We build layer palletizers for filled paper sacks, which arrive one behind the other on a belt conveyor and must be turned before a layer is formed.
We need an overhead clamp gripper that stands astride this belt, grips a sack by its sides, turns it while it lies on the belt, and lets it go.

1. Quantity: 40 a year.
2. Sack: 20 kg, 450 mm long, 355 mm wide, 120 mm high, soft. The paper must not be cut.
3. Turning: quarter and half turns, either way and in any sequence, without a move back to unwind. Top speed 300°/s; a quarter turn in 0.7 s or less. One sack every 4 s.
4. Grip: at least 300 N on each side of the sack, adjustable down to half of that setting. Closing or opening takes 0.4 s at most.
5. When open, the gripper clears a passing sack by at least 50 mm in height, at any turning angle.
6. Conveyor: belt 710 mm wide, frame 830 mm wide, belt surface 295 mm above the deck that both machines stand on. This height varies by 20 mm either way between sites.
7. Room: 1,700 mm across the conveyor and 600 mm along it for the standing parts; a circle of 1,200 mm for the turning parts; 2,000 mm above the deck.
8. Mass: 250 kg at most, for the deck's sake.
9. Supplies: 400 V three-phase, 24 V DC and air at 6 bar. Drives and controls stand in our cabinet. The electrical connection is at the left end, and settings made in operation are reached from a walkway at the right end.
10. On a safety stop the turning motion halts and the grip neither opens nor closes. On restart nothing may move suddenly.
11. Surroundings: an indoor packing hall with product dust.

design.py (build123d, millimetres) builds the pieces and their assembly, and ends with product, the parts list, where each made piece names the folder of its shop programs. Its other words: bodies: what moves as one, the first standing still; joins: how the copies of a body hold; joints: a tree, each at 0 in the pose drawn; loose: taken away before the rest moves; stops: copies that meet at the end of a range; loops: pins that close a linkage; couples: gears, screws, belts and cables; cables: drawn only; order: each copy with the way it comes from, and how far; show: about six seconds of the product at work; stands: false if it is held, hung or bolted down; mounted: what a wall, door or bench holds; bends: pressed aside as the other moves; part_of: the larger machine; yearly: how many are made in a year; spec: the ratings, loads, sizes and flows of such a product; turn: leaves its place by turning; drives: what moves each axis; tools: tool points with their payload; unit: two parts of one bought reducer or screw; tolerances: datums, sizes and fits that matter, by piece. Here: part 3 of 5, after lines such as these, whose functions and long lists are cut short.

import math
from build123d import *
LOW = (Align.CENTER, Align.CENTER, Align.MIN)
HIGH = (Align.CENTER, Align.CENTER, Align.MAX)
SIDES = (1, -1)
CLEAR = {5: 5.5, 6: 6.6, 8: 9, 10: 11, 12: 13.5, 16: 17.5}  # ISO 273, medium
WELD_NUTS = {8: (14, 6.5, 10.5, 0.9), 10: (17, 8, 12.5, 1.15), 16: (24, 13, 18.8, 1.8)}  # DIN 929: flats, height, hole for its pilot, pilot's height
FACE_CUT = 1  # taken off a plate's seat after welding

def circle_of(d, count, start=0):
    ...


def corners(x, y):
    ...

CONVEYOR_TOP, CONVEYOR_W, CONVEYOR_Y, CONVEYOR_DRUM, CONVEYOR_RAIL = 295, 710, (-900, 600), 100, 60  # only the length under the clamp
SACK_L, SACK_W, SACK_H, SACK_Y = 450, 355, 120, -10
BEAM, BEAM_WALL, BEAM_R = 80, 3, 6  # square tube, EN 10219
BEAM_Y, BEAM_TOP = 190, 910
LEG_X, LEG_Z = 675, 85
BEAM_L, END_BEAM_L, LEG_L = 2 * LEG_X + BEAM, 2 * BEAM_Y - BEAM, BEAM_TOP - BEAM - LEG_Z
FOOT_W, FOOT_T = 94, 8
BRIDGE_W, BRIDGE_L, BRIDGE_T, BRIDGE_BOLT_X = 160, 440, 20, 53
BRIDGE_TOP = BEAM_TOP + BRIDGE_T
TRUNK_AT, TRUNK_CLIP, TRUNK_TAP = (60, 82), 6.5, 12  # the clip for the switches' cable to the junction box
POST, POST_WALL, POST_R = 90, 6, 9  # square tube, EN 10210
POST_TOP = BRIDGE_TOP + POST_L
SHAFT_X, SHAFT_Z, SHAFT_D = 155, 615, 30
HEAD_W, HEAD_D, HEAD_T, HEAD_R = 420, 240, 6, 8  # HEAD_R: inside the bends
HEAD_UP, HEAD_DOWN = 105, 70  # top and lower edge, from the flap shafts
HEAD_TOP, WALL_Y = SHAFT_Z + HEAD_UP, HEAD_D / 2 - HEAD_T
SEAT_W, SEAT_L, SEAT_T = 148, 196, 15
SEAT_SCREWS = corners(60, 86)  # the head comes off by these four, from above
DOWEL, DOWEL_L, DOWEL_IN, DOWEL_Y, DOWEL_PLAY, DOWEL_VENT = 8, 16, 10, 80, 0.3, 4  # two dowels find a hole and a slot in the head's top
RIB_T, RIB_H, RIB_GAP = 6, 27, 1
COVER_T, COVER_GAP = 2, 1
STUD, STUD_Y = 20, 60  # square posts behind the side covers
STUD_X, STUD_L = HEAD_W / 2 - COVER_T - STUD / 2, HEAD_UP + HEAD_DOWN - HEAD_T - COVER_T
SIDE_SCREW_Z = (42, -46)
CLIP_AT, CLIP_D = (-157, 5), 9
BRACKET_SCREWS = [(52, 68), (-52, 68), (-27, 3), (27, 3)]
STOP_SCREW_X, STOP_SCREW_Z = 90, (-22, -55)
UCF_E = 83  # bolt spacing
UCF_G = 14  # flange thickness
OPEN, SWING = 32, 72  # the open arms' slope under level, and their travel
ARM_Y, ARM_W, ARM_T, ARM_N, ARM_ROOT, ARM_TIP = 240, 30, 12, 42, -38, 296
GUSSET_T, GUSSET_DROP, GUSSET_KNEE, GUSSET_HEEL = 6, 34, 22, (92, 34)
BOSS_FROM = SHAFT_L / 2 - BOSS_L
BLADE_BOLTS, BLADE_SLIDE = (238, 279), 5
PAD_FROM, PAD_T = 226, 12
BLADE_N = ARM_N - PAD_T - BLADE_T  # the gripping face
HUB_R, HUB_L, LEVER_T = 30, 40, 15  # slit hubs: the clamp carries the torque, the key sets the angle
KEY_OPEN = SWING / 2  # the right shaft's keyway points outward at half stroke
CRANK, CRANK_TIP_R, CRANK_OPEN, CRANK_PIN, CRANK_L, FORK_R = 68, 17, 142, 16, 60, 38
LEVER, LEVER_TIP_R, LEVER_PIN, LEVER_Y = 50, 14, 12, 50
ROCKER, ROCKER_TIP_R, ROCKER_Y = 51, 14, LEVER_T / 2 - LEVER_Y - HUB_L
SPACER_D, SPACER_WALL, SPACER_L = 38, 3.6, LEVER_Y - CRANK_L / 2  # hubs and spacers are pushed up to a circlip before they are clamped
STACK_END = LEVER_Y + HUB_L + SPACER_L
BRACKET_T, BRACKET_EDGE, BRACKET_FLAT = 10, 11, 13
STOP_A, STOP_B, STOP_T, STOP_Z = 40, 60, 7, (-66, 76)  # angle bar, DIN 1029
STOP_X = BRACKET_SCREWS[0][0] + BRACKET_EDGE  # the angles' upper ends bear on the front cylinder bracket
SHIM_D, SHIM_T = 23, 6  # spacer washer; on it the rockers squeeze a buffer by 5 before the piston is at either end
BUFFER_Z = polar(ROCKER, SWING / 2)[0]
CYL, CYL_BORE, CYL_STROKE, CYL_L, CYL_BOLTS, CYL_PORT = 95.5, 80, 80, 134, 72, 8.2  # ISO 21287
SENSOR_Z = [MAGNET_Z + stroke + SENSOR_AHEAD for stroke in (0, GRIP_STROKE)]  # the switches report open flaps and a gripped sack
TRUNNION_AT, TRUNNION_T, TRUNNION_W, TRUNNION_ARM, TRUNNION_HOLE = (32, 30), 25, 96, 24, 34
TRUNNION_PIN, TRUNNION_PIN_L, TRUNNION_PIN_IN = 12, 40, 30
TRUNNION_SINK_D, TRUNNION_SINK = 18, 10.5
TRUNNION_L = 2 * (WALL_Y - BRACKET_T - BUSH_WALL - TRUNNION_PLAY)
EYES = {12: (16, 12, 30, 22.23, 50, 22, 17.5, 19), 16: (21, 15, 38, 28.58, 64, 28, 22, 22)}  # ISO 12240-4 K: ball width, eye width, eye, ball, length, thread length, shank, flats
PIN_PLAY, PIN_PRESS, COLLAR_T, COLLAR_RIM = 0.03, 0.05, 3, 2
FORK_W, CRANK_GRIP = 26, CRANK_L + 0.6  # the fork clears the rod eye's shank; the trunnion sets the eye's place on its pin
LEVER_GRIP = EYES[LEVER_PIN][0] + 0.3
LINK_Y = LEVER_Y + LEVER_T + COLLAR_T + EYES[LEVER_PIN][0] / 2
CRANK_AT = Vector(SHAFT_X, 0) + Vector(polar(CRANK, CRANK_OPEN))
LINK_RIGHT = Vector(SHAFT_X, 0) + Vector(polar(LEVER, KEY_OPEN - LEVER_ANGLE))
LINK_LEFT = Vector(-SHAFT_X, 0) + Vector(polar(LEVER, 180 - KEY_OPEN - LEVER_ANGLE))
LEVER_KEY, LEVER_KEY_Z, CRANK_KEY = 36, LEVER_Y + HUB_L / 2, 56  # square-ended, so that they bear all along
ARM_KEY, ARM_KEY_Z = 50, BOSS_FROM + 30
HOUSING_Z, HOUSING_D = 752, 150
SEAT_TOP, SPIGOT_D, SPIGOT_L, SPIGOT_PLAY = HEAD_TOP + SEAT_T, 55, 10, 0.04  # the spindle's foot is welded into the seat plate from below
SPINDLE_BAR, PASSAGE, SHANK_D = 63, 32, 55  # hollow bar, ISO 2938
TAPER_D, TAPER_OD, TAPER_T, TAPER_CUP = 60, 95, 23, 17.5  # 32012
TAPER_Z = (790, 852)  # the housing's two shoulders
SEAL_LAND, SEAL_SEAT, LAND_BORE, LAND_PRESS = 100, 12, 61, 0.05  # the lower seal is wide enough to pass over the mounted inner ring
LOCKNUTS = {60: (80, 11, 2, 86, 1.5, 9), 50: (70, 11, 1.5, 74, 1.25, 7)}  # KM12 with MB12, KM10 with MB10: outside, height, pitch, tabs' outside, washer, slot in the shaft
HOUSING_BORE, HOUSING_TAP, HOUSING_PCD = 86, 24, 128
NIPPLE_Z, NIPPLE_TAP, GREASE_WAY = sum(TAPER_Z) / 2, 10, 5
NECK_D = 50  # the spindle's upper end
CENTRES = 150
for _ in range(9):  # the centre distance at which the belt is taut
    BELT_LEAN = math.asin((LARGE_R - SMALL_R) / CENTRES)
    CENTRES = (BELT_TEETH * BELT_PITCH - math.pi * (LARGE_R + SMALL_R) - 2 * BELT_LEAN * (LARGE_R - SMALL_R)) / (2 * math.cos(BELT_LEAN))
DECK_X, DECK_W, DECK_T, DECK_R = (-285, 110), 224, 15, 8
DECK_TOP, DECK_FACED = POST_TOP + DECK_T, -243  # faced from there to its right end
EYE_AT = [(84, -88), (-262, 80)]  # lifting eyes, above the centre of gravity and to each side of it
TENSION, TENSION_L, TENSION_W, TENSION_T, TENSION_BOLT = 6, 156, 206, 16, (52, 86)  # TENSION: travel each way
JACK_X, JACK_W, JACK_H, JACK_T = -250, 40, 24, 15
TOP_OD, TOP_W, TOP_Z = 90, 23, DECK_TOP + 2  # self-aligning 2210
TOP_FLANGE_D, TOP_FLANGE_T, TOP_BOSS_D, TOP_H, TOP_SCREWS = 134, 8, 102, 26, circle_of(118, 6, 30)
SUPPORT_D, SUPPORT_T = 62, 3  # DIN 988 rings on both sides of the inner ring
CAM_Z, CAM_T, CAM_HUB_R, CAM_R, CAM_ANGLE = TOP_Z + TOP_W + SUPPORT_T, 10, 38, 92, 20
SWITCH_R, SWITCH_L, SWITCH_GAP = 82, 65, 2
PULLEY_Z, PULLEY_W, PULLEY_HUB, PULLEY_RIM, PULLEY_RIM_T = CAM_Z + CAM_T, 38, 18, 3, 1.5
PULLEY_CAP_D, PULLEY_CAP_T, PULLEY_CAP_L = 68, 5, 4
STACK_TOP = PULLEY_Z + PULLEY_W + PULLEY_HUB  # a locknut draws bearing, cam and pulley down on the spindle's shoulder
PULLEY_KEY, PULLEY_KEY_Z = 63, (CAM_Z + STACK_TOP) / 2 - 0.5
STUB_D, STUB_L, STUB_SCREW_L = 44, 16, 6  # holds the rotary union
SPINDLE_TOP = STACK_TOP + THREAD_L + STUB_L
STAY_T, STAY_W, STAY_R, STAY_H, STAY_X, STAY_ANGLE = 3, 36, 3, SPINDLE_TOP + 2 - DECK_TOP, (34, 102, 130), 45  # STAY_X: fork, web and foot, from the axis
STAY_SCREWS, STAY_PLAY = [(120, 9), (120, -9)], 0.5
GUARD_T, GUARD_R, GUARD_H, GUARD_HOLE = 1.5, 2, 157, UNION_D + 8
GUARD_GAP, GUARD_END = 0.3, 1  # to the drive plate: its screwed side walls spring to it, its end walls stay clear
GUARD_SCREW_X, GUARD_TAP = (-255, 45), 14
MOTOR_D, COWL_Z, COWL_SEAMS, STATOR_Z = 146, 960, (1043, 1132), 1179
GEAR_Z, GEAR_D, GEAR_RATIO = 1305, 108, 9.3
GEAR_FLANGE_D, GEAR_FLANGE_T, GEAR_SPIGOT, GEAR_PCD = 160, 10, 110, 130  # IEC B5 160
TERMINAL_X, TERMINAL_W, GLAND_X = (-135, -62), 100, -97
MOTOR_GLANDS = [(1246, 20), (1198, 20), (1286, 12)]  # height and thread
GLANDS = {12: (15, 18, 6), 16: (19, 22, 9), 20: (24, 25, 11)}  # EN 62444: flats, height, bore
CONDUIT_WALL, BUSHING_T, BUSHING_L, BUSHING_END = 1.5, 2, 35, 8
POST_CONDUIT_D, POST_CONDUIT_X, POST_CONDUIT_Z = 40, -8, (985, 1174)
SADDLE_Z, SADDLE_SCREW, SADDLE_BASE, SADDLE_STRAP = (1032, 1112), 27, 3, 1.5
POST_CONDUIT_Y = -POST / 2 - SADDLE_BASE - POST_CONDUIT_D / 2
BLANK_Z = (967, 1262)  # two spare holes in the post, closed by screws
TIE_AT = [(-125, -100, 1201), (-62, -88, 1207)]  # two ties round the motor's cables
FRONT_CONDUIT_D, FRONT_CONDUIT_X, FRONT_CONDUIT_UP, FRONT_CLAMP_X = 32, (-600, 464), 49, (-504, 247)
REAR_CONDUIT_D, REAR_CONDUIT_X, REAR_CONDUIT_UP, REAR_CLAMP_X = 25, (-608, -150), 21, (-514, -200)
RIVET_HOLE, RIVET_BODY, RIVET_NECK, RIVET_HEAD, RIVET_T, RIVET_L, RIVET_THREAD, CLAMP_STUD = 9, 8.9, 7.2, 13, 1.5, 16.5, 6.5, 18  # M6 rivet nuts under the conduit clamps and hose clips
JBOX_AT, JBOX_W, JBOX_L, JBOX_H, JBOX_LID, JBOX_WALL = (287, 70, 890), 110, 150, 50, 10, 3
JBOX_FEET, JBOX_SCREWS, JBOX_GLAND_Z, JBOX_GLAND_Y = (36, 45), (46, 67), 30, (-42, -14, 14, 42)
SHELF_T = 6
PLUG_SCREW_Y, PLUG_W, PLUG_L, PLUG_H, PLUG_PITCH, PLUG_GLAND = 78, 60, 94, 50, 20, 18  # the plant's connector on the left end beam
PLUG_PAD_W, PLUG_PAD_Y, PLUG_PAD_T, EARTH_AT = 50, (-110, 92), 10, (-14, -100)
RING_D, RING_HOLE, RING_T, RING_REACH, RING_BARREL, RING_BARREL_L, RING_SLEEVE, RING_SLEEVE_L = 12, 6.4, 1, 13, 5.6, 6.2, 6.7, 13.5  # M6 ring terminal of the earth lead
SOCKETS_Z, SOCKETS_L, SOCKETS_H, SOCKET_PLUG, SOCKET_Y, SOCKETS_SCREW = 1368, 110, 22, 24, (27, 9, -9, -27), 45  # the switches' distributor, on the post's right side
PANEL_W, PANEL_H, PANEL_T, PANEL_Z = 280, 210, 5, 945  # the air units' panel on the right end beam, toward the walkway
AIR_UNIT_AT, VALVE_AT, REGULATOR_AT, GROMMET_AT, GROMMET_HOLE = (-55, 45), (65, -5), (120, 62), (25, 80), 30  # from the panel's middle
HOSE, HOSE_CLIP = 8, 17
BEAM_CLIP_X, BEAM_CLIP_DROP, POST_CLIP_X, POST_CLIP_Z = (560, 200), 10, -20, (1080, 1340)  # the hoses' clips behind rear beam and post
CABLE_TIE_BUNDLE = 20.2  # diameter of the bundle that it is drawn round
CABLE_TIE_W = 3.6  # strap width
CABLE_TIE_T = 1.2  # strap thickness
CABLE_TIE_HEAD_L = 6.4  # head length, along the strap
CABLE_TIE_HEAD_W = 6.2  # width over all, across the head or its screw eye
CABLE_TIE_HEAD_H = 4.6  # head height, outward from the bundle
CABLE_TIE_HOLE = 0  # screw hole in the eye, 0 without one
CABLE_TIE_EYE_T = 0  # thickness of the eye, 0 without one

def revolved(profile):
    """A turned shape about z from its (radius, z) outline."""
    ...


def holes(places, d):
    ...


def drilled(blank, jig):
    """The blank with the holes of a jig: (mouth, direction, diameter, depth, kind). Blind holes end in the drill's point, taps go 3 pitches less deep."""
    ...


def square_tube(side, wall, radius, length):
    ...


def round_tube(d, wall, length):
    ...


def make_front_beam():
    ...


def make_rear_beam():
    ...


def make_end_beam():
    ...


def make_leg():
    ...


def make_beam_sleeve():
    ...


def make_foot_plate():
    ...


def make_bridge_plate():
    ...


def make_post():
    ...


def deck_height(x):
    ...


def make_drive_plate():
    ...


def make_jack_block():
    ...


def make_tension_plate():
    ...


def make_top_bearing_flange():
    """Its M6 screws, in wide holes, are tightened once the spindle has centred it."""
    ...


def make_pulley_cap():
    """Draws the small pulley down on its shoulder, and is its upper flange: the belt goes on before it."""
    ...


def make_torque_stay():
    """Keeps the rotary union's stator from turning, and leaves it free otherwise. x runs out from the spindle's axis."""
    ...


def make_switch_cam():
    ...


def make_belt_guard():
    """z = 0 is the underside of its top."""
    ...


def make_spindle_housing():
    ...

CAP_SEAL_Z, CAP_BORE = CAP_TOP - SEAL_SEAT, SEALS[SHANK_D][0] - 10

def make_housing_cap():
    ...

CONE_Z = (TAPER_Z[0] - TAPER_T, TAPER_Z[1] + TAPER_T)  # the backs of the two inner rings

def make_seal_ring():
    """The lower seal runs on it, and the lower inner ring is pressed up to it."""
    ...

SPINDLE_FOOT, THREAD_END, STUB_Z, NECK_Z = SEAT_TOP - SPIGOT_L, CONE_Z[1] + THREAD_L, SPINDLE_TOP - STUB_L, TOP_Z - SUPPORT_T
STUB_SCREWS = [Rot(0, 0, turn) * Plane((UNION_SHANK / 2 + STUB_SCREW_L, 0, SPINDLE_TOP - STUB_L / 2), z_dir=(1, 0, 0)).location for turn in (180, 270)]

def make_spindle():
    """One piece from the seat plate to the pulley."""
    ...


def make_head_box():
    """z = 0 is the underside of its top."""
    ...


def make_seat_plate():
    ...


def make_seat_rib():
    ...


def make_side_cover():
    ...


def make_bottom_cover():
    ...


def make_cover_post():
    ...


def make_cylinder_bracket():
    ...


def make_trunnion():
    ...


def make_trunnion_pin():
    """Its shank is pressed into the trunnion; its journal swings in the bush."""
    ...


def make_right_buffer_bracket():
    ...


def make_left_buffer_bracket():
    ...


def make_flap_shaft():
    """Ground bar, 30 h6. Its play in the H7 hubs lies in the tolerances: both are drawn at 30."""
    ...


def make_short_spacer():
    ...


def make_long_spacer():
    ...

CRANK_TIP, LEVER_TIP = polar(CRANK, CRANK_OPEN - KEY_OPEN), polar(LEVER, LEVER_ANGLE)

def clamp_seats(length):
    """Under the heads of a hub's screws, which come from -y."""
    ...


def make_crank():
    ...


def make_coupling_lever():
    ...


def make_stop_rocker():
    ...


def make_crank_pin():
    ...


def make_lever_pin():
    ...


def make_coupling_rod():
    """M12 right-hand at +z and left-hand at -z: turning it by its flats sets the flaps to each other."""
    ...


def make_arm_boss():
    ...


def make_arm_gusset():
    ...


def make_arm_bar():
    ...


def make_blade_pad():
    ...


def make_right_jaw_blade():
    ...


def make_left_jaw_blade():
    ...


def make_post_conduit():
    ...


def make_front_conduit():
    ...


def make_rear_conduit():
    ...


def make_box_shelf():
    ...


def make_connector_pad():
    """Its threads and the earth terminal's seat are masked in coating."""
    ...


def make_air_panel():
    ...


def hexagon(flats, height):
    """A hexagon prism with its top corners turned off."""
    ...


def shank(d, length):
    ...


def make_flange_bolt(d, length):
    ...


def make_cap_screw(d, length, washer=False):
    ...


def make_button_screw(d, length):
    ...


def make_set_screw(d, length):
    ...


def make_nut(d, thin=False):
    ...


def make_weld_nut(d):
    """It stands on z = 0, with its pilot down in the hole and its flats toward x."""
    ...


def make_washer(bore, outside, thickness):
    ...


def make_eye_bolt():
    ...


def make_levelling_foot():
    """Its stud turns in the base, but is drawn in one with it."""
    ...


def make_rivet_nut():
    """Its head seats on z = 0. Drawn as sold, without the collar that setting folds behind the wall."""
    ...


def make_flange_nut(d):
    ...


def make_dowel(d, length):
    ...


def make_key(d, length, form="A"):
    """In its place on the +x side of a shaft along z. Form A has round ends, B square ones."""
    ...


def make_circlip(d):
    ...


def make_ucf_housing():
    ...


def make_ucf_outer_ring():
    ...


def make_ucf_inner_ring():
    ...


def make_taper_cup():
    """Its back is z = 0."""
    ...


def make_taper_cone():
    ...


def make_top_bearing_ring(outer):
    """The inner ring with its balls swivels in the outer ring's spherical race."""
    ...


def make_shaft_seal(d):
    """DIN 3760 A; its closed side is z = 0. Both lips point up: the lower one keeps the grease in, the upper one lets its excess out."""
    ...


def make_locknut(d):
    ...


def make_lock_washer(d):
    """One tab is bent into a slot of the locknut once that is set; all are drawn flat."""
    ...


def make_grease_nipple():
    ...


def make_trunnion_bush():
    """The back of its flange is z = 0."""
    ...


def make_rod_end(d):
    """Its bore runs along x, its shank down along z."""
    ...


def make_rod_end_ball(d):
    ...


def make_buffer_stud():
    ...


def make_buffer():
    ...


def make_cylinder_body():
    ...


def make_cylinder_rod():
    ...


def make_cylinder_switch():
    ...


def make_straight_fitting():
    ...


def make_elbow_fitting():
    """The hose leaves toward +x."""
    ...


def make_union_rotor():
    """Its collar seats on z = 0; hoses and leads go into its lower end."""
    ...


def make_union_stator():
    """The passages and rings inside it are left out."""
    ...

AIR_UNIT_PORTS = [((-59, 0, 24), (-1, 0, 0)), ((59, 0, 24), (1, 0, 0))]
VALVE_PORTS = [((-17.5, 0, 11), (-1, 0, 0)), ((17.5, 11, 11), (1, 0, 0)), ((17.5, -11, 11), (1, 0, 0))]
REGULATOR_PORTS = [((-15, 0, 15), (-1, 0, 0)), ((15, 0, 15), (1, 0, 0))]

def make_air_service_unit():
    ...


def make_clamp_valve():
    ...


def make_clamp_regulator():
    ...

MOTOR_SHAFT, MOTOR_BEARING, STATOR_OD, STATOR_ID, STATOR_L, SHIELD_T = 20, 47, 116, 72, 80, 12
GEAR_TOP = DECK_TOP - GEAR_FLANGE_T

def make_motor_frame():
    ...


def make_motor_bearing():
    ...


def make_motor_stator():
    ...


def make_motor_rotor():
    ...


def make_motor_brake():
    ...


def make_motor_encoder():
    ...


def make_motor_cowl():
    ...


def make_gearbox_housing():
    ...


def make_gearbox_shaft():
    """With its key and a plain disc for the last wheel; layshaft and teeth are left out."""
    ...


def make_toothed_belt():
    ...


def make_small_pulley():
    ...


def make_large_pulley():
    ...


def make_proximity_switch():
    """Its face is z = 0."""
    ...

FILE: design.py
def make_cable_gland(d):
    flats, height, bore = GLANDS[d]
    with BuildPart() as gland:
        add(revolved([*shank(d, 7), (d / 2, 6), (0.48 * flats, 6), (0.48 * flats, height - 4), (0.36 * flats, height), (0, height)]))
        add(hexagon(flats, 4))
        with Locations((0, 0, 7)):
            add(hexagon(flats, height / 3))
        Hole(bore / 2)
    return gland.part


def make_junction_box():
    with BuildPart() as box:
        with BuildSketch():
            RectangleRounded(JBOX_W, JBOX_L, 6)
        extrude(amount=JBOX_H)
        with BuildSketch(Plane.XY.offset(JBOX_WALL)):
            RectangleRounded(JBOX_W - 2 * JBOX_WALL, JBOX_L - 2 * JBOX_WALL, 3)
            add(holes(corners(*JBOX_SCREWS), 15), mode=Mode.SUBTRACT)
        extrude(amount=JBOX_H, mode=Mode.SUBTRACT)
        with Locations(*corners(*JBOX_FEET)):
            Cylinder(7, 14, align=LOW)
            Cylinder(3, 12, align=LOW, mode=Mode.SUBTRACT)
        with Locations(*[(x, y, JBOX_H) for x, y in corners(*JBOX_SCREWS)]):
            Hole(2, 14)
    return drilled(box.part, [((JBOX_W / 2, y, JBOX_GLAND_Z), (-1, 0, 0), 16, JBOX_WALL, "plain") for y in JBOX_GLAND_Y])


def make_junction_box_lid():
    with BuildPart() as lid:
        with BuildSketch():
            RectangleRounded(JBOX_W + 2, JBOX_L + 2, 7)
        extrude(amount=JBOX_LID)
        fillet(lid.edges().group_by(Axis.Z)[-1], 2.5)
        Box(JBOX_W - 2 * JBOX_WALL, JBOX_L - 34, JBOX_LID - JBOX_WALL, align=LOW, mode=Mode.SUBTRACT)
        with Locations(*[(x, y, JBOX_LID) for x, y in corners(*JBOX_SCREWS)]):
            CounterBoreHole(2.3, 5, 3)
    return lid.part


def make_terminal_rail():
    with BuildPart() as rail:
        Box(35, 104, 7, align=LOW)
        with Locations((0, 0, 7)):
            with GridLocations(0, 5.2, 1, 18):
                Box(42, 4.8, 27, align=LOW)
    return rail.part


PLUG_ENTRIES = ([Plane((k * PLUG_PITCH, PLUG_L / 2, PLUG_H / 2), z_dir=(0, 1, 0)).location for k in (1, 0, -1)] + [Plane((0, -PLUG_L / 2, PLUG_H / 2), z_dir=(0, -1, 0)).location]
                + [Plane((PLUG_W / 2, -PLUG_PITCH, PLUG_H / 2), z_dir=(1, 0, 0)).location, Plane((-PLUG_PITCH, -PLUG_L / 2, PLUG_H / 2), z_dir=(0, -1, 0)).location])  # motor, brake, thermistor, signals, encoder, earth


def make_base_connector():
    with BuildPart() as housing:
        Box(PLUG_W, 2 * PLUG_SCREW_Y + 18, 6, align=LOW)
        Box(PLUG_W, PLUG_L, PLUG_H, align=LOW)
        fillet(housing.edges().filter_by(Axis.Z), 4)
        with Locations(*[(0, s * PLUG_SCREW_Y) for s in SIDES]):
            Hole(CLEAR[6] / 2)
        with Locations(*PLUG_ENTRIES):
            Cylinder(8.5, 2 * PLUG_GLAND)  # glands
            Cylinder(5.5, PLUG_GLAND, align=LOW, mode=Mode.SUBTRACT)
        with Locations((0, 0, PLUG_H)):
            Box(PLUG_W - 10, PLUG_L - 10, 12, align=HIGH, mode=Mode.SUBTRACT)  # the plant's plug goes in here
    return housing.part


def make_earth_terminal():
    """Its ring lies on z = 0, and the lead leaves along +x."""
    with BuildPart() as terminal:
        with BuildSketch():
            Circle(RING_D / 2)
            Rectangle(RING_REACH - 0.2, 0.85 * RING_BARREL, align=(Align.MIN, Align.CENTER))
            Circle(RING_HOLE / 2, mode=Mode.SUBTRACT)
        extrude(amount=RING_T)
        with Locations(Pos(RING_REACH - 0.8, 0, RING_BARREL / 2) * Rot(0, 90, 0)):
            add(round_tube(RING_BARREL, RING_T, RING_BARREL_L))
    return terminal.part


def make_earth_terminal_sleeve():
    with BuildPart() as sleeve:
        with Locations(Pos(RING_REACH, 0, RING_BARREL / 2) * Rot(0, 90, 0)):
            add(round_tube(RING_SLEEVE, (RING_SLEEVE - RING_BARREL) / 2 - 0.03, RING_SLEEVE_L))
    return sleeve.part


def make_sensor_distributor():
    """On z = 0 with +y up. The M8 plugs of the three leads and the spare socket's cap are drawn as part of it."""
    with BuildPart() as distributor:
        with BuildSketch():
            RectangleRounded(30, SOCKETS_L, 4)
        extrude(amount=SOCKETS_H)
        with Locations(*[(0, y, SOCKETS_H) for y in SOCKET_Y[:3]]):
            add(revolved([(0, 0), (5, 0), (5, SOCKET_PLUG - 8), (3, SOCKET_PLUG), (0, SOCKET_PLUG)]))
        with Locations((0, SOCKET_Y[3], SOCKETS_H)):
            Cylinder(5, 6, align=LOW)
        with Locations(Pos(0, -SOCKETS_L / 2, SOCKETS_H / 2) * Rot(90, 0, 0)):
            Cone(6, 4.5, 12, align=LOW)  # the trunk cable's boot
        with Locations(*[(0, s * SOCKETS_SCREW, SOCKETS_H) for s in SIDES]):
            Hole(CLEAR[5] / 2)
    return distributor.part


def make_conduit_bushing(d):
    """Pushed over a conduit's end, which is z = 0."""
    r = d / 2 - 0.04
    return revolved([(r, -BUSHING_L + BUSHING_END), (r + BUSHING_T, -BUSHING_L + BUSHING_END), (r + BUSHING_T, BUSHING_END - 1), (r + 1, BUSHING_END), (r - 0.5, BUSHING_END),
                     (r - CONDUIT_WALL, BUSHING_END - 2), (r - CONDUIT_WALL, 0), (r, 0)])


def make_conduit_clamp(d, height):
    """A stand-off pipe clamp on an M6 stud; the conduit runs along x."""
    with BuildPart() as clamp:
        add(revolved([*shank(6, CLAMP_STUD), (9, 0), (9, max(height - d / 2 - 12, 3)), (5, max(height - d / 2 - 10, 4)), (5, height - d / 2), (0, height - d / 2)]))
        with Locations((0, 0, height)):
            Cylinder(d / 2 + 1.5, 18, rotation=(0, 90, 0))
            Box(14, d + 24, 5)
            with Locations(*[(0, s * (d / 2 + 7)) for s in SIDES]):
                Cylinder(4, 12)  # its two screws
            Cylinder(d / 2, 20, rotation=(0, 90, 0), mode=Mode.SUBTRACT)
    return clamp.part


def make_conduit_saddle():
    """On z = 0, with the conduit along y."""
    r = POST_CONDUIT_D / 2
    with BuildPart() as saddle:
        with BuildSketch():
            SlotCenterToCenter(2 * SADDLE_SCREW, 15)
        extrude(amount=SADDLE_BASE + SADDLE_STRAP)
        with Locations((0, 0, SADDLE_BASE + r)):
            Cylinder(r + SADDLE_STRAP, 15, rotation=(90, 0, 0))
            Box(2 * (r + SADDLE_STRAP), 15, r, align=HIGH)
            Cylinder(r, 15, rotation=(90, 0, 0), mode=Mode.SUBTRACT)
        with Locations(*[(s * SADDLE_SCREW, 0) for s in SIDES]):
            Hole(CLEAR[5] / 2)
    return saddle.part


def clip_eye(d):
    """The middle of a P-clip's loop."""
    return Pos(0, d / 2 + 11.5, d / 2 + 1.5)


def make_cable_clip(d):
    """On z = 0, with the leads along x."""
    with BuildPart() as clip:
        with Locations((0, -7)):
            Box(14, clip_eye(d).position.Y + 6, 2, align=(Align.CENTER, Align.MIN, Align.MIN))
        with Locations(clip_eye(d) * Rot(0, 90, 0)):
            Cylinder(d / 2 + 1.5, 14)
            Cylinder(d / 2, 14, mode=Mode.SUBTRACT)
        Hole(CLEAR[6] / 2)
    return clip.part


def make_grommet():
    r = GROMMET_HOLE / 2
    return revolved([(r - 4, -2), (r + 1, -2), (r + 2, 0), (r, 0), (r, PANEL_T), (r + 2, PANEL_T), (r + 2, PANEL_T + 2), (r - 4, PANEL_T + 2)])


def make_cable_tie_tie():
    r = CABLE_TIE_BUNDLE / 2
    with BuildPart() as tie:
        with Locations((-r - CABLE_TIE_T / 2, 0, -r - CABLE_TIE_HEAD_H / 2)):
            Box(CABLE_TIE_HEAD_L, CABLE_TIE_HEAD_W, CABLE_TIE_HEAD_H)
            fillet(tie.edges().filter_by(Axis.Z), CABLE_TIE_HEAD_L / 5)
            fillet(tie.faces().sort_by(Axis.Z)[0].edges(), CABLE_TIE_T / 3)
            Box(CABLE_TIE_T * 2, CABLE_TIE_W + 0.6, CABLE_TIE_HEAD_H, mode=Mode.SUBTRACT)  # the slot for the tail
            Box(CABLE_TIE_T, CABLE_TIE_W, CABLE_TIE_HEAD_H)  # the tail, cut flush
        with BuildSketch(Plane.XZ):  # the strap leaves the head sideways and comes back down into it
            Circle(r + CABLE_TIE_T)
            with Locations((-(r + CABLE_TIE_T) / 2, -(r + CABLE_TIE_T) / 2)):
                Rectangle(r + CABLE_TIE_T, r + CABLE_TIE_T)
            Circle(r, mode=Mode.SUBTRACT)
            with Locations((-r / 2, -r / 2)):
                Rectangle(r, r, mode=Mode.SUBTRACT)
        extrude(amount=CABLE_TIE_W / 2, both=True)
        if CABLE_TIE_HOLE:  # the screw eye below the head, its back flush with the head's side, so that the tail runs along the wall
            with BuildSketch(Plane((-r - CABLE_TIE_T / 2 - CABLE_TIE_HEAD_L / 2, 0, -r - CABLE_TIE_HEAD_H - CABLE_TIE_HOLE), (0, 1, 0), (1, 0, 0))):
                Circle(CABLE_TIE_HOLE)
                with Locations((0, CABLE_TIE_HOLE / 2 + 0.5)):
                    Rectangle(1.4 * CABLE_TIE_HOLE, CABLE_TIE_HOLE + 1)
                Circle(CABLE_TIE_HOLE / 2, mode=Mode.SUBTRACT)
            extrude(amount=CABLE_TIE_EYE_T)
    return tie.part


def make_beam_cap():
    with BuildPart() as cap:
        with BuildSketch():
            RectangleRounded(BEAM, BEAM, BEAM_R)
        extrude(amount=5)
        fillet(cap.edges().group_by(Axis.Z)[-1], 2)
        with Locations((0, 0, -18)):
            add(square_tube(BEAM - 2 * BEAM_WALL, 2, BEAM_R - BEAM_WALL, 18))
    return cap.part


# ---- What the clamp works on

def make_conveyor_belt():
    with BuildPart() as belt:
        with BuildSketch(Plane.YZ):
            with Locations((sum(CONVEYOR_Y) / 2, CONVEYOR_TOP - CONVEYOR_DRUM / 2)):
                SlotOverall(CONVEYOR_Y[1] - CONVEYOR_Y[0], CONVEYOR_DRUM)
        extrude(amount=CONVEYOR_W / 2, both=True)
    return belt.part


def make_conveyor_frame():
    x, low = (CONVEYOR_W + CONVEYOR_RAIL) / 2, CONVEYOR_TOP - CONVEYOR_DRUM
    with BuildPart() as frame:
        with Locations((0, sum(CONVEYOR_Y) / 2)):
            with Locations(*[(s * x, 0, low) for s in SIDES]):
                Box(CONVEYOR_RAIL, CONVEYOR_Y[1] - CONVEYOR_Y[0], CONVEYOR_DRUM, align=LOW)
            with GridLocations(0, CONVEYOR_Y[1] - CONVEYOR_Y[0] - 4 * CONVEYOR_DRUM, 1, 2):
                with Locations((0, 0, low / 2)):
                    Box(2 * x, CONVEYOR_RAIL, CONVEYOR_RAIL)
                with GridLocations(2 * x, 0, 2, 1):
                    Box(CONVEYOR_RAIL, CONVEYOR_RAIL, low, align=LOW)
    return frame.part


def make_sack():
    """Along z: block ends, full in the middle."""
    rows = [(-1, 0.88, 0.88, 0.14), (-0.8, 0.97, 0.96, 0.3), (-0.45, 1, 1, 0.4), (0.45, 1, 1, 0.4), (0.8, 0.97, 0.96, 0.3), (1, 0.88, 0.88, 0.14)]
    with BuildPart() as sack:
        for along, wide, high, round_ in rows:
            with BuildSketch(Plane.XY.offset(along * SACK_L / 2)):
                with Locations((0, high * SACK_H / 2)):
                    RectangleRounded(wide * SACK_W, high * SACK_H, round_ * SACK_H)
        loft(ruled=True)
    return sack.part


# ---- Places

HEAD = Pos(0, 0, SHAFT_Z) * Rot(90, 0, 0)  # seen from the front: x right, y up, z toward the viewer
FACES = [HEAD, HEAD * Rot(0, 180, 0)]
SHAFTS = [HEAD * Pos(SHAFT_X, 0) * Rot(0, 0, KEY_OPEN), HEAD * Pos(-SHAFT_X, 0) * Rot(0, 0, 180 - KEY_OPEN)]
FLAPS = [Rot(0, 0, turn) * Pos(SHAFT_X, 0, SHAFT_Z) * Rot(0, OPEN, 0) for turn in (0, 180)]
ARMS = [flap * Pos(0, s * ARM_Y) for flap, side in zip(FLAPS, SIDES) for s in (-side, side)]  # right front, right rear, left front, left rear
BEARINGS = [HEAD * Pos(s * SHAFT_X, 0) * Rot(0, turn, 0) * Pos(0, 0, HEAD_D / 2) for s in SIDES for turn in (0, 180)]
BEARING_BOLTS = [place * Pos(x, y) for place in BEARINGS for x, y in corners(UCF_E / 2, UCF_E / 2)]
FLIP, RADIAL = Rot(180, 0, 0), Rot(0, 90, 0)
REACH, SPAN = CRANK_AT - Vector(TRUNNION_AT), LINK_RIGHT - LINK_LEFT
CYLINDER = HEAD * Pos(*TRUNNION_AT) * Rot(0, 0, math.degrees(math.atan2(REACH.Y, REACH.X))) * RADIAL * Pos(0, 0, -CYL_L - TRUNNION_T / 2)
EYE = CYLINDER * Pos(0, 0, CYL_L + TRUNNION_T / 2 + REACH.length)
LINK = HEAD * Pos((LINK_RIGHT + LINK_LEFT) / 2) * Pos(0, 0, -LINK_Y) * Rot(0, 0, math.degrees(math.atan2(SPAN.Y, SPAN.X))) * RADIAL
LINK_ENDS = [LINK * turn * Pos(0, 0, SPAN.length / 2) for turn in (Rot(0, 0, 0), FLIP)]
LEVERS, ROCKERS = ([shaft * Pos(0, 0, z) * FLIP for shaft in SHAFTS] for z in (-LEVER_Y, LEVER_Y + HUB_L))
CRANK_HUB = SHAFTS[0] * Pos(0, 0, -CRANK_L / 2)
CLAMP_SCREWS = [CRANK_HUB * seat for seat in clamp_seats(CRANK_L)] + [hub * seat for hubs in zip(ROCKERS, LEVERS) for hub in hubs for seat in clamp_seats(HUB_L)]
LEVER_PINS = [lever * Pos(*LEVER_TIP, LEVER_T + COLLAR_T) for lever in LEVERS]
CRANK_PIN_AT = CRANK_HUB * Pos(*CRANK_TIP)
BUFFER_HOLES = [Pos(s * STOP_X, ROCKER_Y, SHAFT_Z + up * BUFFER_Z) * Rot(0, s * 90, 0) for s in SIDES for up in SIDES]
BUFFERS = [hole * Pos(0, 0, STOP_T + SHIM_T) for hole in BUFFER_HOLES]
STOP_SCREWS = [HEAD * Pos(s * STOP_SCREW_X, z, HEAD_D / 2) for s in SIDES for z in STOP_SCREW_Z]
MOTOR = Pos(-CENTRES, 0)
BEAMS = [Plane((-BEAM_L / 2, s * BEAM_Y, BEAM_TOP - BEAM / 2), (0, 1, 0), (1, 0, 0)).location for s in (-1, 1)]
POST_FRONT = Pos(POST_CONDUIT_X, -POST / 2) * Rot(90, 0, 0)
FEET = [Pos(x, y) for x, y in corners(LEG_X, BEAM_Y)]
FOOT_NUT_Z = LEG_Z - FOOT_T
UNION, STAY = Pos(0, 0, SPINDLE_TOP), Pos(0, 0, DECK_TOP) * Rot(0, 0, STAY_ANGLE)
EYE_LINE = math.degrees(math.atan2(EYE_AT[1][1] - EYE_AT[0][1], EYE_AT[1][0] - EYE_AT[0][0]))  # the rings stand in the slings' plane
PANEL = Plane((LEG_X + BEAM / 2, 0, PANEL_Z), (0, 1, 0), (1, 0, 0)).location
AIR_UNIT, VALVE, REGULATOR = (PANEL * Pos(*at, PANEL_T) for at in (AIR_UNIT_AT, VALVE_AT, REGULATOR_AT))
ELBOWS = ([CYLINDER * Plane((0, CYL / 2, CYL_PORT), (0, 0, 1), (0, 1, 0)).location]
          + [unit * Plane(mouth, (0, 0, 1), out).location for unit, (mouth, out) in ((AIR_UNIT, AIR_UNIT_PORTS[1]), (VALVE, VALVE_PORTS[0]), (VALVE, VALVE_PORTS[1]), (REGULATOR, REGULATOR_PORTS[0]))])
STRAIGHTS = ([CYLINDER * Plane((0, CYL / 2, CYL_L - CYL_PORT), z_dir=(0, 1, 0)).location]
             + [unit * Plane(mouth, z_dir=out).location for unit, (mouth, out) in ((AIR_UNIT, AIR_UNIT_PORTS[0]), (REGULATOR, REGULATOR_PORTS[1]), (VALVE, VALVE_PORTS[2]))])
CLIP_RIVETS = [Plane((x, BEAM_Y + BEAM / 2, BEAM_TOP - BEAM / 2 - BEAM_CLIP_DROP), (-1, 0, 0), (0, 1, 0)).location for x in BEAM_CLIP_X]
HOSE_CLIPS = [nut * Pos(0, 0, RIVET_T) for nut in CLIP_RIVETS] + [Plane((POST_CLIP_X, POST / 2, z), (0, 0, 1), (0, 1, 0)).location for z in POST_CLIP_Z]
TIES = [Plane(at, (0, 1, 0), (0, 0, -1)).location for at in TIE_AT]
JBOX = Pos(*JBOX_AT)
FRONT_CONDUIT, REAR_CONDUIT = Pos(0, -BEAM_Y, BEAM_TOP + FRONT_CONDUIT_UP), Pos(0, BEAM_Y, BEAM_TOP + REAR_CONDUIT_UP)
CLIP = Pos(*CLIP_AT, HEAD_TOP - HEAD_T) * FLIP
TRUNK = Pos(*TRUNK_AT, BRIDGE_TOP)
PLUG = Pos(-LEG_X, 0, BEAM_TOP + PLUG_PAD_T)
EARTH = PLUG * Pos(*EARTH_AT) * Rot(0, 0, -90)
SOCKETS = Plane((POST / 2, 0, SOCKETS_Z), (0, 1, 0), (1, 0, 0)).location
RIVETS = [Pos(x, s * BEAM_Y, BEAM_TOP) for s, clamps in ((-1, FRONT_CLAMP_X), (1, REAR_CLAMP_X)) for x in clamps]
MOTOR_ENTRIES = [MOTOR * Pos(GLAND_X, -TERMINAL_W / 2, z) * Rot(90, 0, 0) for z, _ in MOTOR_GLANDS]
JBOX_ENTRIES = [JBOX * Pos(JBOX_W / 2, y, JBOX_GLAND_Z) * RADIAL for y in JBOX_GLAND_Y]
CYLINDER_SWITCHES = [CYLINDER * Rot(0, 0, turn) * Pos(CYL / 2 - 5.3, 0, z) for z, turn in zip(SENSOR_Z, (180, 0))]


def ends_of(conduit, span):
    return [conduit * Pos(x, 0) * Rot(0, s * 90, 0) for x, s in zip(span, (-1, 1))]


def each(piece, places):
    return [place * piece for place in places]


if __name__ == "__main__":
    m6x12, m6x16, m6x20, m8x16, m8x20, m10x30 = (make_flange_bolt(*size) for size in ((6, 12), (6, 16), (6, 20), (8, 16), (8, 20), (10, 30)))
    m5x10, weld_nut = make_button_screw(5, 10), make_weld_nut(10)
    assembly = Compound(children=[
        *each(make_levelling_foot(), FEET),  # Levelling foot
        *each(make_nut(16), [foot * Pos(0, 0, FOOT_NUT_Z - WELD_NUTS[16][1]) * FLIP for foot in FEET]),  # Foot locknut
        *each(make_weld_nut(16), [foot * Pos(0, 0, FOOT_NUT_Z) * FLIP for foot in FEET]),  # Foot nut
        *each(make_foot_plate(), [foot * Pos(0, 0, FOOT_NUT_Z) for foot in FEET]),  # Foot plate
        *each(make_leg(), [foot * Pos(0, 0, LEG_Z) for foot in FEET]),  # Leg
        BEAMS[0] * make_front_beam(),  # Front beam-1
        BEAMS[1] * make_rear_beam(),  # Rear beam-1
        *each(make_end_beam(), [Pos(s * LEG_X, END_BEAM_L / 2, BEAM_TOP - BEAM / 2) * Rot(90, 0, 0) for s in SIDES]),  # End beam
        *each(make_beam_sleeve(), [Pos(x, y, BEAM_TOP - BEAM) for x, y in corners(BRIDGE_BOLT_X, BEAM_Y)]),  # Beam sleeve
        *each(make_beam_cap(), [beam * end for beam in BEAMS for end in (FLIP, Pos(0, 0, BEAM_L))]),  # Beam cap
        Pos(0, 0, BEAM_TOP) * make_bridge_plate(),  # Bridge plate-1
        *each(make_flange_bolt(12, 120), [Pos(x, y, BRIDGE_TOP) for x, y in corners(BRIDGE_BOLT_X, BEAM_Y)]),  # Bridge bolt
        *each(make_flange_nut(12), [Pos(x, y, BEAM_TOP - BEAM) * FLIP for x, y in corners(BRIDGE_BOLT_X, BEAM_Y)]),  # Bridge nut
        Pos(0, 0, BRIDGE_TOP) * make_post(),  # Post-1

        Pos(0, 0, POST_TOP) * make_drive_plate(),  # Drive plate-1
        Plane((JACK_X - JACK_T, 0, DECK_TOP + FACE_CUT), (0, 1, 0), (1, 0, 0)).location * make_jack_block(),  # Jack block-1
        *each(make_eye_bolt(), [Pos(x, y, POST_TOP + deck_height(x)) * Rot(0, 0, EYE_LINE) for x, y in EYE_AT]),  # Lifting eye
        make_spindle_housing(),  # Spindle housing-1
        make_housing_cap(),  # Housing cap-1
        *each(make_cap_screw(12, 80), [Pos(x, y, BRIDGE_TOP) for x, y in circle_of(HOUSING_PCD, 4)]),  # Housing screw
        Pos(0, HOUSING_D / 2, NIPPLE_Z) * Rot(-90, 0, 0) * make_grease_nipple(),  # Grease nipple-1
        *each(make_taper_cup(), [Pos(0, 0, TAPER_Z[0]) * FLIP, Pos(0, 0, TAPER_Z[1])]),  # Taper bearing outer ring
        *each(make_taper_cone(), [Pos(0, 0, TAPER_Z[0]) * FLIP, Pos(0, 0, TAPER_Z[1])]),  # Taper bearing inner ring
        Pos(0, 0, HOUSING_Z) * make_shaft_seal(SEAL_LAND),  # Lower shaft seal-1
        Pos(0, 0, CAP_SEAL_Z) * make_shaft_seal(SHANK_D),  # Upper shaft seal-1
        make_spindle(),  # Spindle-1
        make_seal_ring(),  # Seal ring-1
        Pos(0, 0, CONE_Z[1]) * make_lock_washer(TAPER_D),  # Lock washer-1
        Pos(0, 0, CONE_Z[1] + LOCKNUTS[TAPER_D][4]) * make_locknut(TAPER_D),  # Spindle locknut-1
        Pos(0, 0, DECK_TOP) * make_top_bearing_flange(),  # Top bearing flange-1
        Pos(0, 0, TOP_Z) * make_top_bearing_ring(True),  # Top bearing outer ring-1
        Pos(0, 0, TOP_Z) * make_top_bearing_ring(False),  # Top bearing inner ring-1
        *each(make_washer(NECK_D + 0.1, SUPPORT_D, SUPPORT_T), [Pos(0, 0, z) for z in (NECK_Z, TOP_Z + TOP_W)]),  # Support ring
        *each(m6x20, [Pos(x, y, DECK_TOP + TOP_FLANGE_T) for x, y in TOP_SCREWS]),  # Top flange screw
        Pos(0, 0, PULLEY_KEY_Z) * make_key(NECK_D, PULLEY_KEY),  # Pulley key-1
        Pos(0, 0, PULLEY_Z) * FLIP * make_switch_cam(),  # Switch cam-1
        Pos(0, SWITCH_R, CAM_Z - SWITCH_GAP) * make_proximity_switch(),  # Proximity switch-1
        *each(make_nut(12, thin=True), [Pos(0, SWITCH_R, POST_TOP) * FLIP, Pos(0, SWITCH_R, DECK_TOP)]),  # Switch nut
        Pos(0, 0, PULLEY_Z) * make_large_pulley(),  # Large pulley-1
        Pos(0, 0, STACK_TOP) * make_lock_washer(NECK_D),  # Pulley lock washer-1
        Pos(0, 0, STACK_TOP + LOCKNUTS[NECK_D][4]) * make_locknut(NECK_D),  # Pulley locknut-1
        UNION * make_union_rotor(),  # Union rotor-1
        UNION * make_union_stator(),  # Union stator-1
        *each(make_set_screw(6, STUB_SCREW_L), STUB_SCREWS),  # Union set screw
        STAY * make_torque_stay(),  # Torque stay-1
        *each(m6x12, [STAY * Pos(x, y, STAY_T) for x, y in STAY_SCREWS]),  # Stay screw
        MOTOR * Pos(0, 0, PULLEY_Z) * make_small_pulley(),  # Small pulley-1
        MOTOR * Pos(0, 0, PULLEY_Z + PULLEY_W) * make_pulley_cap(),  # Pulley cap-1
        MOTOR * Pos(0, 0, PULLEY_Z + PULLEY_W + PULLEY_CAP_T) * m10x30,  # Pulley screw-1
        Pos(0, 0, PULLEY_Z + PULLEY_W / 2) * make_toothed_belt(),  # Toothed belt-1
        MOTOR * Pos(0, 0, DECK_TOP) * make_tension_plate(),  # Tension plate-1
        *each(m10x30, [MOTOR * Pos(x, y, DECK_TOP + TENSION_T) for x, y in corners(*TENSION_BOLT)]),  # Tension plate screw
        Pos(JACK_X - JACK_T, 0, DECK_TOP + TENSION_T / 2) * Rot(0, -90, 0) * make_cap_screw(8, 50),  # Jack screw-1
        MOTOR * make_gearbox_housing(),  # Gearbox housing-1
        MOTOR * make_gearbox_shaft(),  # Gearbox shaft-1
        *each(make_cap_screw(8, 25), [MOTOR * Pos(x, y, GEAR_TOP) * FLIP for x, y in circle_of(GEAR_PCD, 4, 45)]),  # Gearbox screw
        MOTOR * make_motor_frame(),  # Motor frame-1
        MOTOR * make_motor_stator(),  # Motor stator-1
        MOTOR * make_motor_rotor(),  # Motor rotor-1
        *each(make_motor_bearing(), [MOTOR * Pos(0, 0, z - SHIELD_T) for z in (STATOR_Z, GEAR_Z)]),  # Motor bearing
        MOTOR * make_motor_brake(),  # Motor brake-1
        MOTOR * make_motor_encoder(),  # Motor encoder-1
        MOTOR * make_motor_cowl(),  # Motor cowl-1
        *each(make_cable_gland(20), MOTOR_ENTRIES[:2]),  # Motor gland
        MOTOR_ENTRIES[2] * make_cable_gland(12),  # Thermistor gland-1
        Pos(0, 0, POST_TOP + GUARD_H) * make_belt_guard(),  # Belt guard-1
        *each(m6x12, [Pos(x, s * (DECK_W / 2 + GUARD_GAP + GUARD_T), POST_TOP + DECK_T / 2) * Rot(-s * 90, 0, 0) for s in SIDES for x in GUARD_SCREW_X]),  # Guard screw
        Pos(0, 0, HEAD_TOP - HEAD_T) * make_head_box(),  # Head box-1
        Pos(0, 0, HEAD_TOP) * make_seat_plate(),  # Seat plate-1
        *each(make_dowel(DOWEL, DOWEL_L), [Pos(0, s * DOWEL_Y, HEAD_TOP + DOWEL_IN - DOWEL_L) for s in SIDES]),  # Hub dowel
        *each(make_seat_rib(), [Plane((s * (SEAT_W / 2 + RIB_GAP), 0, HEAD_TOP), (0, s, 0), (s, 0, 0)).location for s in SIDES]),  # Seat rib
        *each(m10x30, [Pos(x, y, SEAT_TOP) for x, y in SEAT_SCREWS]),  # Hub screw
        *each(weld_nut, [Pos(x, y, HEAD_TOP - HEAD_T) * FLIP for x, y in SEAT_SCREWS]),  # Hub nut
        *each(make_cover_post(), [Pos(x, y, SHAFT_Z - HEAD_DOWN + COVER_T) for x, y in corners(STUD_X, STUD_Y)]),  # Cover post
        *each(m6x16, [Pos(x, y, HEAD_TOP) for x, y in corners(STUD_X, STUD_Y) + [CLIP_AT]]),  # Top screw
        CLIP * make_cable_clip(CLIP_D),  # Cable clip-1
        CLIP * Pos(0, 0, 2) * make_flange_nut(6),  # Clip nut-1
        *each(make_side_cover(), [Plane((s * (HEAD_W / 2 - COVER_T), 0, SHAFT_Z), (0, s, 0), (s, 0, 0)).location for s in SIDES]),  # Side cover
        *each(m6x12, [Pos(s * HEAD_W / 2, y, SHAFT_Z + z) * Rot(0, s * 90, 0) for s in SIDES for y in (STUD_Y, -STUD_Y) for z in SIDE_SCREW_Z]),  # Side cover screw
        Pos(0, 0, SHAFT_Z - HEAD_DOWN) * make_bottom_cover(),  # Bottom cover-1
        *each(m6x12, [Pos(x, y, SHAFT_Z - HEAD_DOWN) * FLIP for x, y in corners(STUD_X, STUD_Y)]),  # Bottom cover screw
        *each(make_ucf_housing(), BEARINGS),  # Flange bearing housing
        *each(make_ucf_outer_ring(), BEARINGS),  # Flange bearing outer ring
        *each(make_ucf_inner_ring(), BEARINGS),  # Flange bearing inner ring
        *each(make_cap_screw(10, 33, washer=True), [place * Pos(0, 0, UCF_G) for place in BEARING_BOLTS]),  # Bearing screw
        *each(weld_nut, [place * Pos(0, 0, -HEAD_T) * FLIP for place in BEARING_BOLTS]),  # Bearing nut
        *each(make_cylinder_bracket(), [HEAD * Pos(0, 0, z) for z in (WALL_Y - BRACKET_T, -WALL_Y)]),  # Cylinder bracket
        *each(m8x16, [face * Pos(x, y, HEAD_D / 2) for face in FACES for x, y in BRACKET_SCREWS]),  # Bracket screw
        *each(make_trunnion_bush(), [HEAD * Pos(*TRUNNION_AT) * turn * Pos(0, 0, BRACKET_T - WALL_Y) for turn in (FLIP, Rot(0, 0, 0))]),  # Trunnion bush
        CYLINDER * make_cylinder_body(),  # Cylinder body-1
        CYLINDER * make_cylinder_rod(),  # Cylinder rod-1
        *each(make_cylinder_switch(), CYLINDER_SWITCHES),  # Cylinder switch
        CYLINDER * Pos(0, 0, CYL_L) * make_trunnion(),  # Trunnion-1
        *each(make_cap_screw(10, 30), [CYLINDER * Pos(x, y, CYL_L + TRUNNION_T - TRUNNION_SINK) for x, y in corners(CYL_BOLTS / 2, CYL_BOLTS / 2)]),  # Trunnion screw
        *each(make_trunnion_pin(), [CYLINDER * Pos(s * (TRUNNION_L / 2 - TRUNNION_PIN_IN), 0, CYL_L + TRUNNION_T / 2) * Rot(0, s * 90, 0) for s in (-1, 1)]),  # Trunnion pin
        EYE * make_rod_end(CRANK_PIN),  # Rod eye-1
        EYE * make_rod_end_ball(CRANK_PIN),  # Rod eye ball-1
        EYE * Pos(0, 0, -EYES[CRANK_PIN][4]) * FLIP * make_nut(16, thin=True),  # Rod eye nut-1
        *each(make_elbow_fitting(), ELBOWS),  # Elbow fitting
        *each(make_straight_fitting(), STRAIGHTS),  # Straight fitting
        Pos(STOP_X, -WALL_Y, SHAFT_Z + STOP_Z[0]) * make_right_buffer_bracket(),  # Right buffer bracket-1
        Pos(-STOP_X, -WALL_Y, SHAFT_Z + STOP_Z[1]) * Rot(0, 180, 0) * make_left_buffer_bracket(),  # Left buffer bracket-1
        *each(m8x20, STOP_SCREWS),  # Buffer bracket screw
        *each(make_weld_nut(8), [place * Pos(0, 0, -HEAD_T - STOP_T) * FLIP for place in STOP_SCREWS]),  # Buffer bracket nut
        *each(make_buffer(), BUFFERS),  # Buffer
        *each(make_buffer_stud(), BUFFERS),  # Buffer stud
        *each(make_washer(8.4, SHIM_D, SHIM_T), [hole * Pos(0, 0, STOP_T) for hole in BUFFER_HOLES]),  # Buffer washer
        *each(make_flange_nut(8), [hole * FLIP for hole in BUFFER_HOLES]),  # Buffer nut
        *each(make_flap_shaft(), SHAFTS),  # Flap shaft
        *each(make_circlip(SHAFT_D), [shaft * Pos(0, 0, STACK_END) for shaft in SHAFTS]),  # Shaft circlip
        *each(make_short_spacer(), [SHAFTS[0] * Pos(0, 0, z) for z in (STACK_END - SPACER_L, CRANK_L / 2, -LEVER_Y)] + [SHAFTS[1] * Pos(0, 0, STACK_END - SPACER_L)]),  # Short spacer
        SHAFTS[1] * Pos(0, 0, -LEVER_Y) * make_long_spacer(),  # Long spacer-1
        *each(make_key(SHAFT_D, LEVER_KEY, "B"), [shaft * Pos(0, 0, s * LEVER_KEY_Z) for shaft in SHAFTS for s in SIDES]),  # Lever key
        SHAFTS[0] * make_key(SHAFT_D, CRANK_KEY, "B"),  # Crank key-1
        *each(make_key(SHAFT_D, ARM_KEY), [shaft * Pos(0, 0, s * ARM_KEY_Z) for shaft in SHAFTS for s in SIDES]),  # Arm key
        CRANK_HUB * make_crank(),  # Crank-1
        CRANK_PIN_AT * make_crank_pin(),  # Crank pin-1
        CRANK_PIN_AT * Pos(0, 0, CRANK_GRIP + 0.05) * make_circlip(CRANK_PIN),  # Crank circlip-1
        *each(make_stop_rocker(), ROCKERS),  # Stop rocker
        *each(make_coupling_lever(), LEVERS),  # Coupling lever
        *each(make_cap_screw(8, 20), CLAMP_SCREWS),  # Clamp screw
        *each(make_lever_pin(), LEVER_PINS),  # Lever pin
        *each(make_circlip(LEVER_PIN), [pin * Pos(0, 0, LEVER_GRIP + 0.05) for pin in LEVER_PINS]),  # Lever circlip
        LINK * make_coupling_rod(),  # Coupling rod-1
        LINK_ENDS[0] * make_rod_end(LEVER_PIN),  # Right-hand rod end-1
        LINK_ENDS[0] * make_rod_end_ball(LEVER_PIN),  # Right-hand ball-1
        LINK_ENDS[0] * Pos(0, 0, -EYES[LEVER_PIN][4]) * FLIP * Rot(0, 0, 30) * make_nut(12, thin=True),  # Right-hand locknut-1
        LINK_ENDS[1] * make_rod_end(LEVER_PIN),  # Left-hand rod end-1
        LINK_ENDS[1] * make_rod_end_ball(LEVER_PIN),  # Left-hand ball-1
        LINK_ENDS[1] * Pos(0, 0, -EYES[LEVER_PIN][4]) * FLIP * Rot(0, 0, 30) * make_nut(12, thin=True),  # Left-hand locknut-1
        *each(make_arm_boss(), [shaft * turn * Pos(0, 0, BOSS_FROM) for shaft in SHAFTS for turn in (Rot(0, 0, 0), FLIP)]),  # Arm boss
        *each(make_arm_gusset(), [arm * Pos(0, GUSSET_T / 2) * Rot(90, 0, 0) for arm in ARMS]),  # Arm gusset
        *each(make_arm_bar(), [arm * Pos(0, 0, ARM_N) for arm in ARMS]),  # Arm bar
        *each(make_flange_bolt(16, 30), [place * Pos(0, 0, ARM_Y + GUSSET_T / 2 - HEAD_D / 2) for place in BEARINGS]),  # Shaft end bolt
        *each(make_blade_pad(), [arm * Pos(0, 0, ARM_N - PAD_T) for arm in ARMS]),  # Blade pad
        FLAPS[0] * Pos(0, 0, BLADE_N) * make_right_jaw_blade(),  # Right jaw blade-1
        FLAPS[1] * Pos(0, 0, BLADE_N) * make_left_jaw_blade(),  # Left jaw blade-1
        *each(m8x20, [arm * Pos(s, 0, ARM_N + ARM_T) for arm in ARMS for s in BLADE_BOLTS]),  # Blade bolt
        Pos(POST_CONDUIT_X, POST_CONDUIT_Y, POST_CONDUIT_Z[0]) * make_post_conduit(),  # Post conduit-1
        *each(make_conduit_bushing(POST_CONDUIT_D), [Pos(POST_CONDUIT_X, POST_CONDUIT_Y, z) * turn for z, turn in zip(POST_CONDUIT_Z, (FLIP, Rot(0, 0, 0)))]),  # Post conduit bushing
        *each(make_conduit_saddle(), [POST_FRONT * Pos(0, z) for z in SADDLE_Z]),  # Conduit saddle
        *each(m5x10, [POST_FRONT * Pos(s * SADDLE_SCREW, z, SADDLE_BASE + SADDLE_STRAP) for z in SADDLE_Z for s in SIDES]),  # Saddle screw
        *each(m5x10, [POST_FRONT * Pos(SADDLE_SCREW, z) for z in BLANK_Z]),  # Blanking screw
        *each(make_cable_tie_tie(), TIES),  # Cable tie
        *each(make_rivet_nut(), RIVETS + CLIP_RIVETS),  # Rivet nut
        FRONT_CONDUIT * Pos(FRONT_CONDUIT_X[0], 0) * RADIAL * make_front_conduit(),  # Front conduit-1
        *each(make_conduit_bushing(FRONT_CONDUIT_D), ends_of(FRONT_CONDUIT, FRONT_CONDUIT_X)),  # Front conduit bushing
        *each(make_conduit_clamp(FRONT_CONDUIT_D, FRONT_CONDUIT_UP - RIVET_T), [nut * Pos(0, 0, RIVET_T) for nut in RIVETS[:2]]),  # Front conduit clamp
        REAR_CONDUIT * Pos(REAR_CONDUIT_X[0], 0) * RADIAL * make_rear_conduit(),  # Rear conduit-1
        *each(make_conduit_bushing(REAR_CONDUIT_D), ends_of(REAR_CONDUIT, REAR_CONDUIT_X)),  # Rear conduit bushing
        *each(make_conduit_clamp(REAR_CONDUIT_D, REAR_CONDUIT_UP - RIVET_T), [nut * Pos(0, 0, RIVET_T) for nut in RIVETS[2:]]),  # Rear conduit clamp
        JBOX * Pos(0, 0, -SHELF_T) * make_box_shelf(),  # Box shelf-1
        JBOX * make_junction_box(),  # Junction box-1
        JBOX * Pos(-8, 0, JBOX_WALL) * make_terminal_rail(),  # Terminal rail-1
        *each(m6x16, [JBOX * Pos(x, y, -SHELF_T) * FLIP for x, y in corners(*JBOX_FEET)]),  # Box screw
        JBOX * Pos(0, 0, JBOX_H) * make_junction_box_lid(),  # Junction box lid-1
        *each(make_button_screw(4, 16), [JBOX * Pos(x, y, JBOX_H + JBOX_LID - 3) for x, y in corners(*JBOX_SCREWS)]),  # Lid screw
        *each(make_cable_gland(16), JBOX_ENTRIES),  # Box gland
        PLUG * Pos(0, 0, -PLUG_PAD_T) * make_connector_pad(),  # Connector pad-1
        PLUG * make_base_connector(),  # Base connector-1
        *each(m6x12, [PLUG * Pos(0, s * PLUG_SCREW_Y, 6) for s in SIDES]),  # Connector screw
        EARTH * make_earth_terminal(),  # Earth terminal-1
        EARTH * make_earth_terminal_sleeve(),  # Earth terminal sleeve-1
        EARTH * Pos(0, 0, RING_T) * make_flange_bolt(6, 10),  # Earth screw-1
        SOCKETS * make_sensor_distributor(),  # Sensor distributor-1
        *each(make_button_screw(5, 30), [SOCKETS * Pos(0, s * SOCKETS_SCREW, SOCKETS_H) for s in SIDES]),  # Distributor screw
        TRUNK * make_cable_clip(TRUNK_CLIP),  # Trunk clip-1
        TRUNK * Pos(0, 0, 2) * m6x12,  # Trunk clip screw-1
        *each(make_cable_clip(HOSE_CLIP), HOSE_CLIPS),  # Hose clip
        *each(m6x20, [clip * Pos(0, 0, 2) for clip in HOSE_CLIPS[:2]]),  # Beam clip screw
        *each(m6x12, [clip * Pos(0, 0, 2) for clip in HOSE_CLIPS[2:]]),  # Post clip screw
        PANEL * make_air_panel(),  # Air panel-1
        PANEL * Pos(*GROMMET_AT) * make_grommet(),  # Grommet-1
        AIR_UNIT * make_air_service_unit(),  # Air service unit-1
        VALVE * make_clamp_valve(),  # Clamp valve-1
        REGULATOR * make_clamp_regulator(),  # Clamp regulator-1
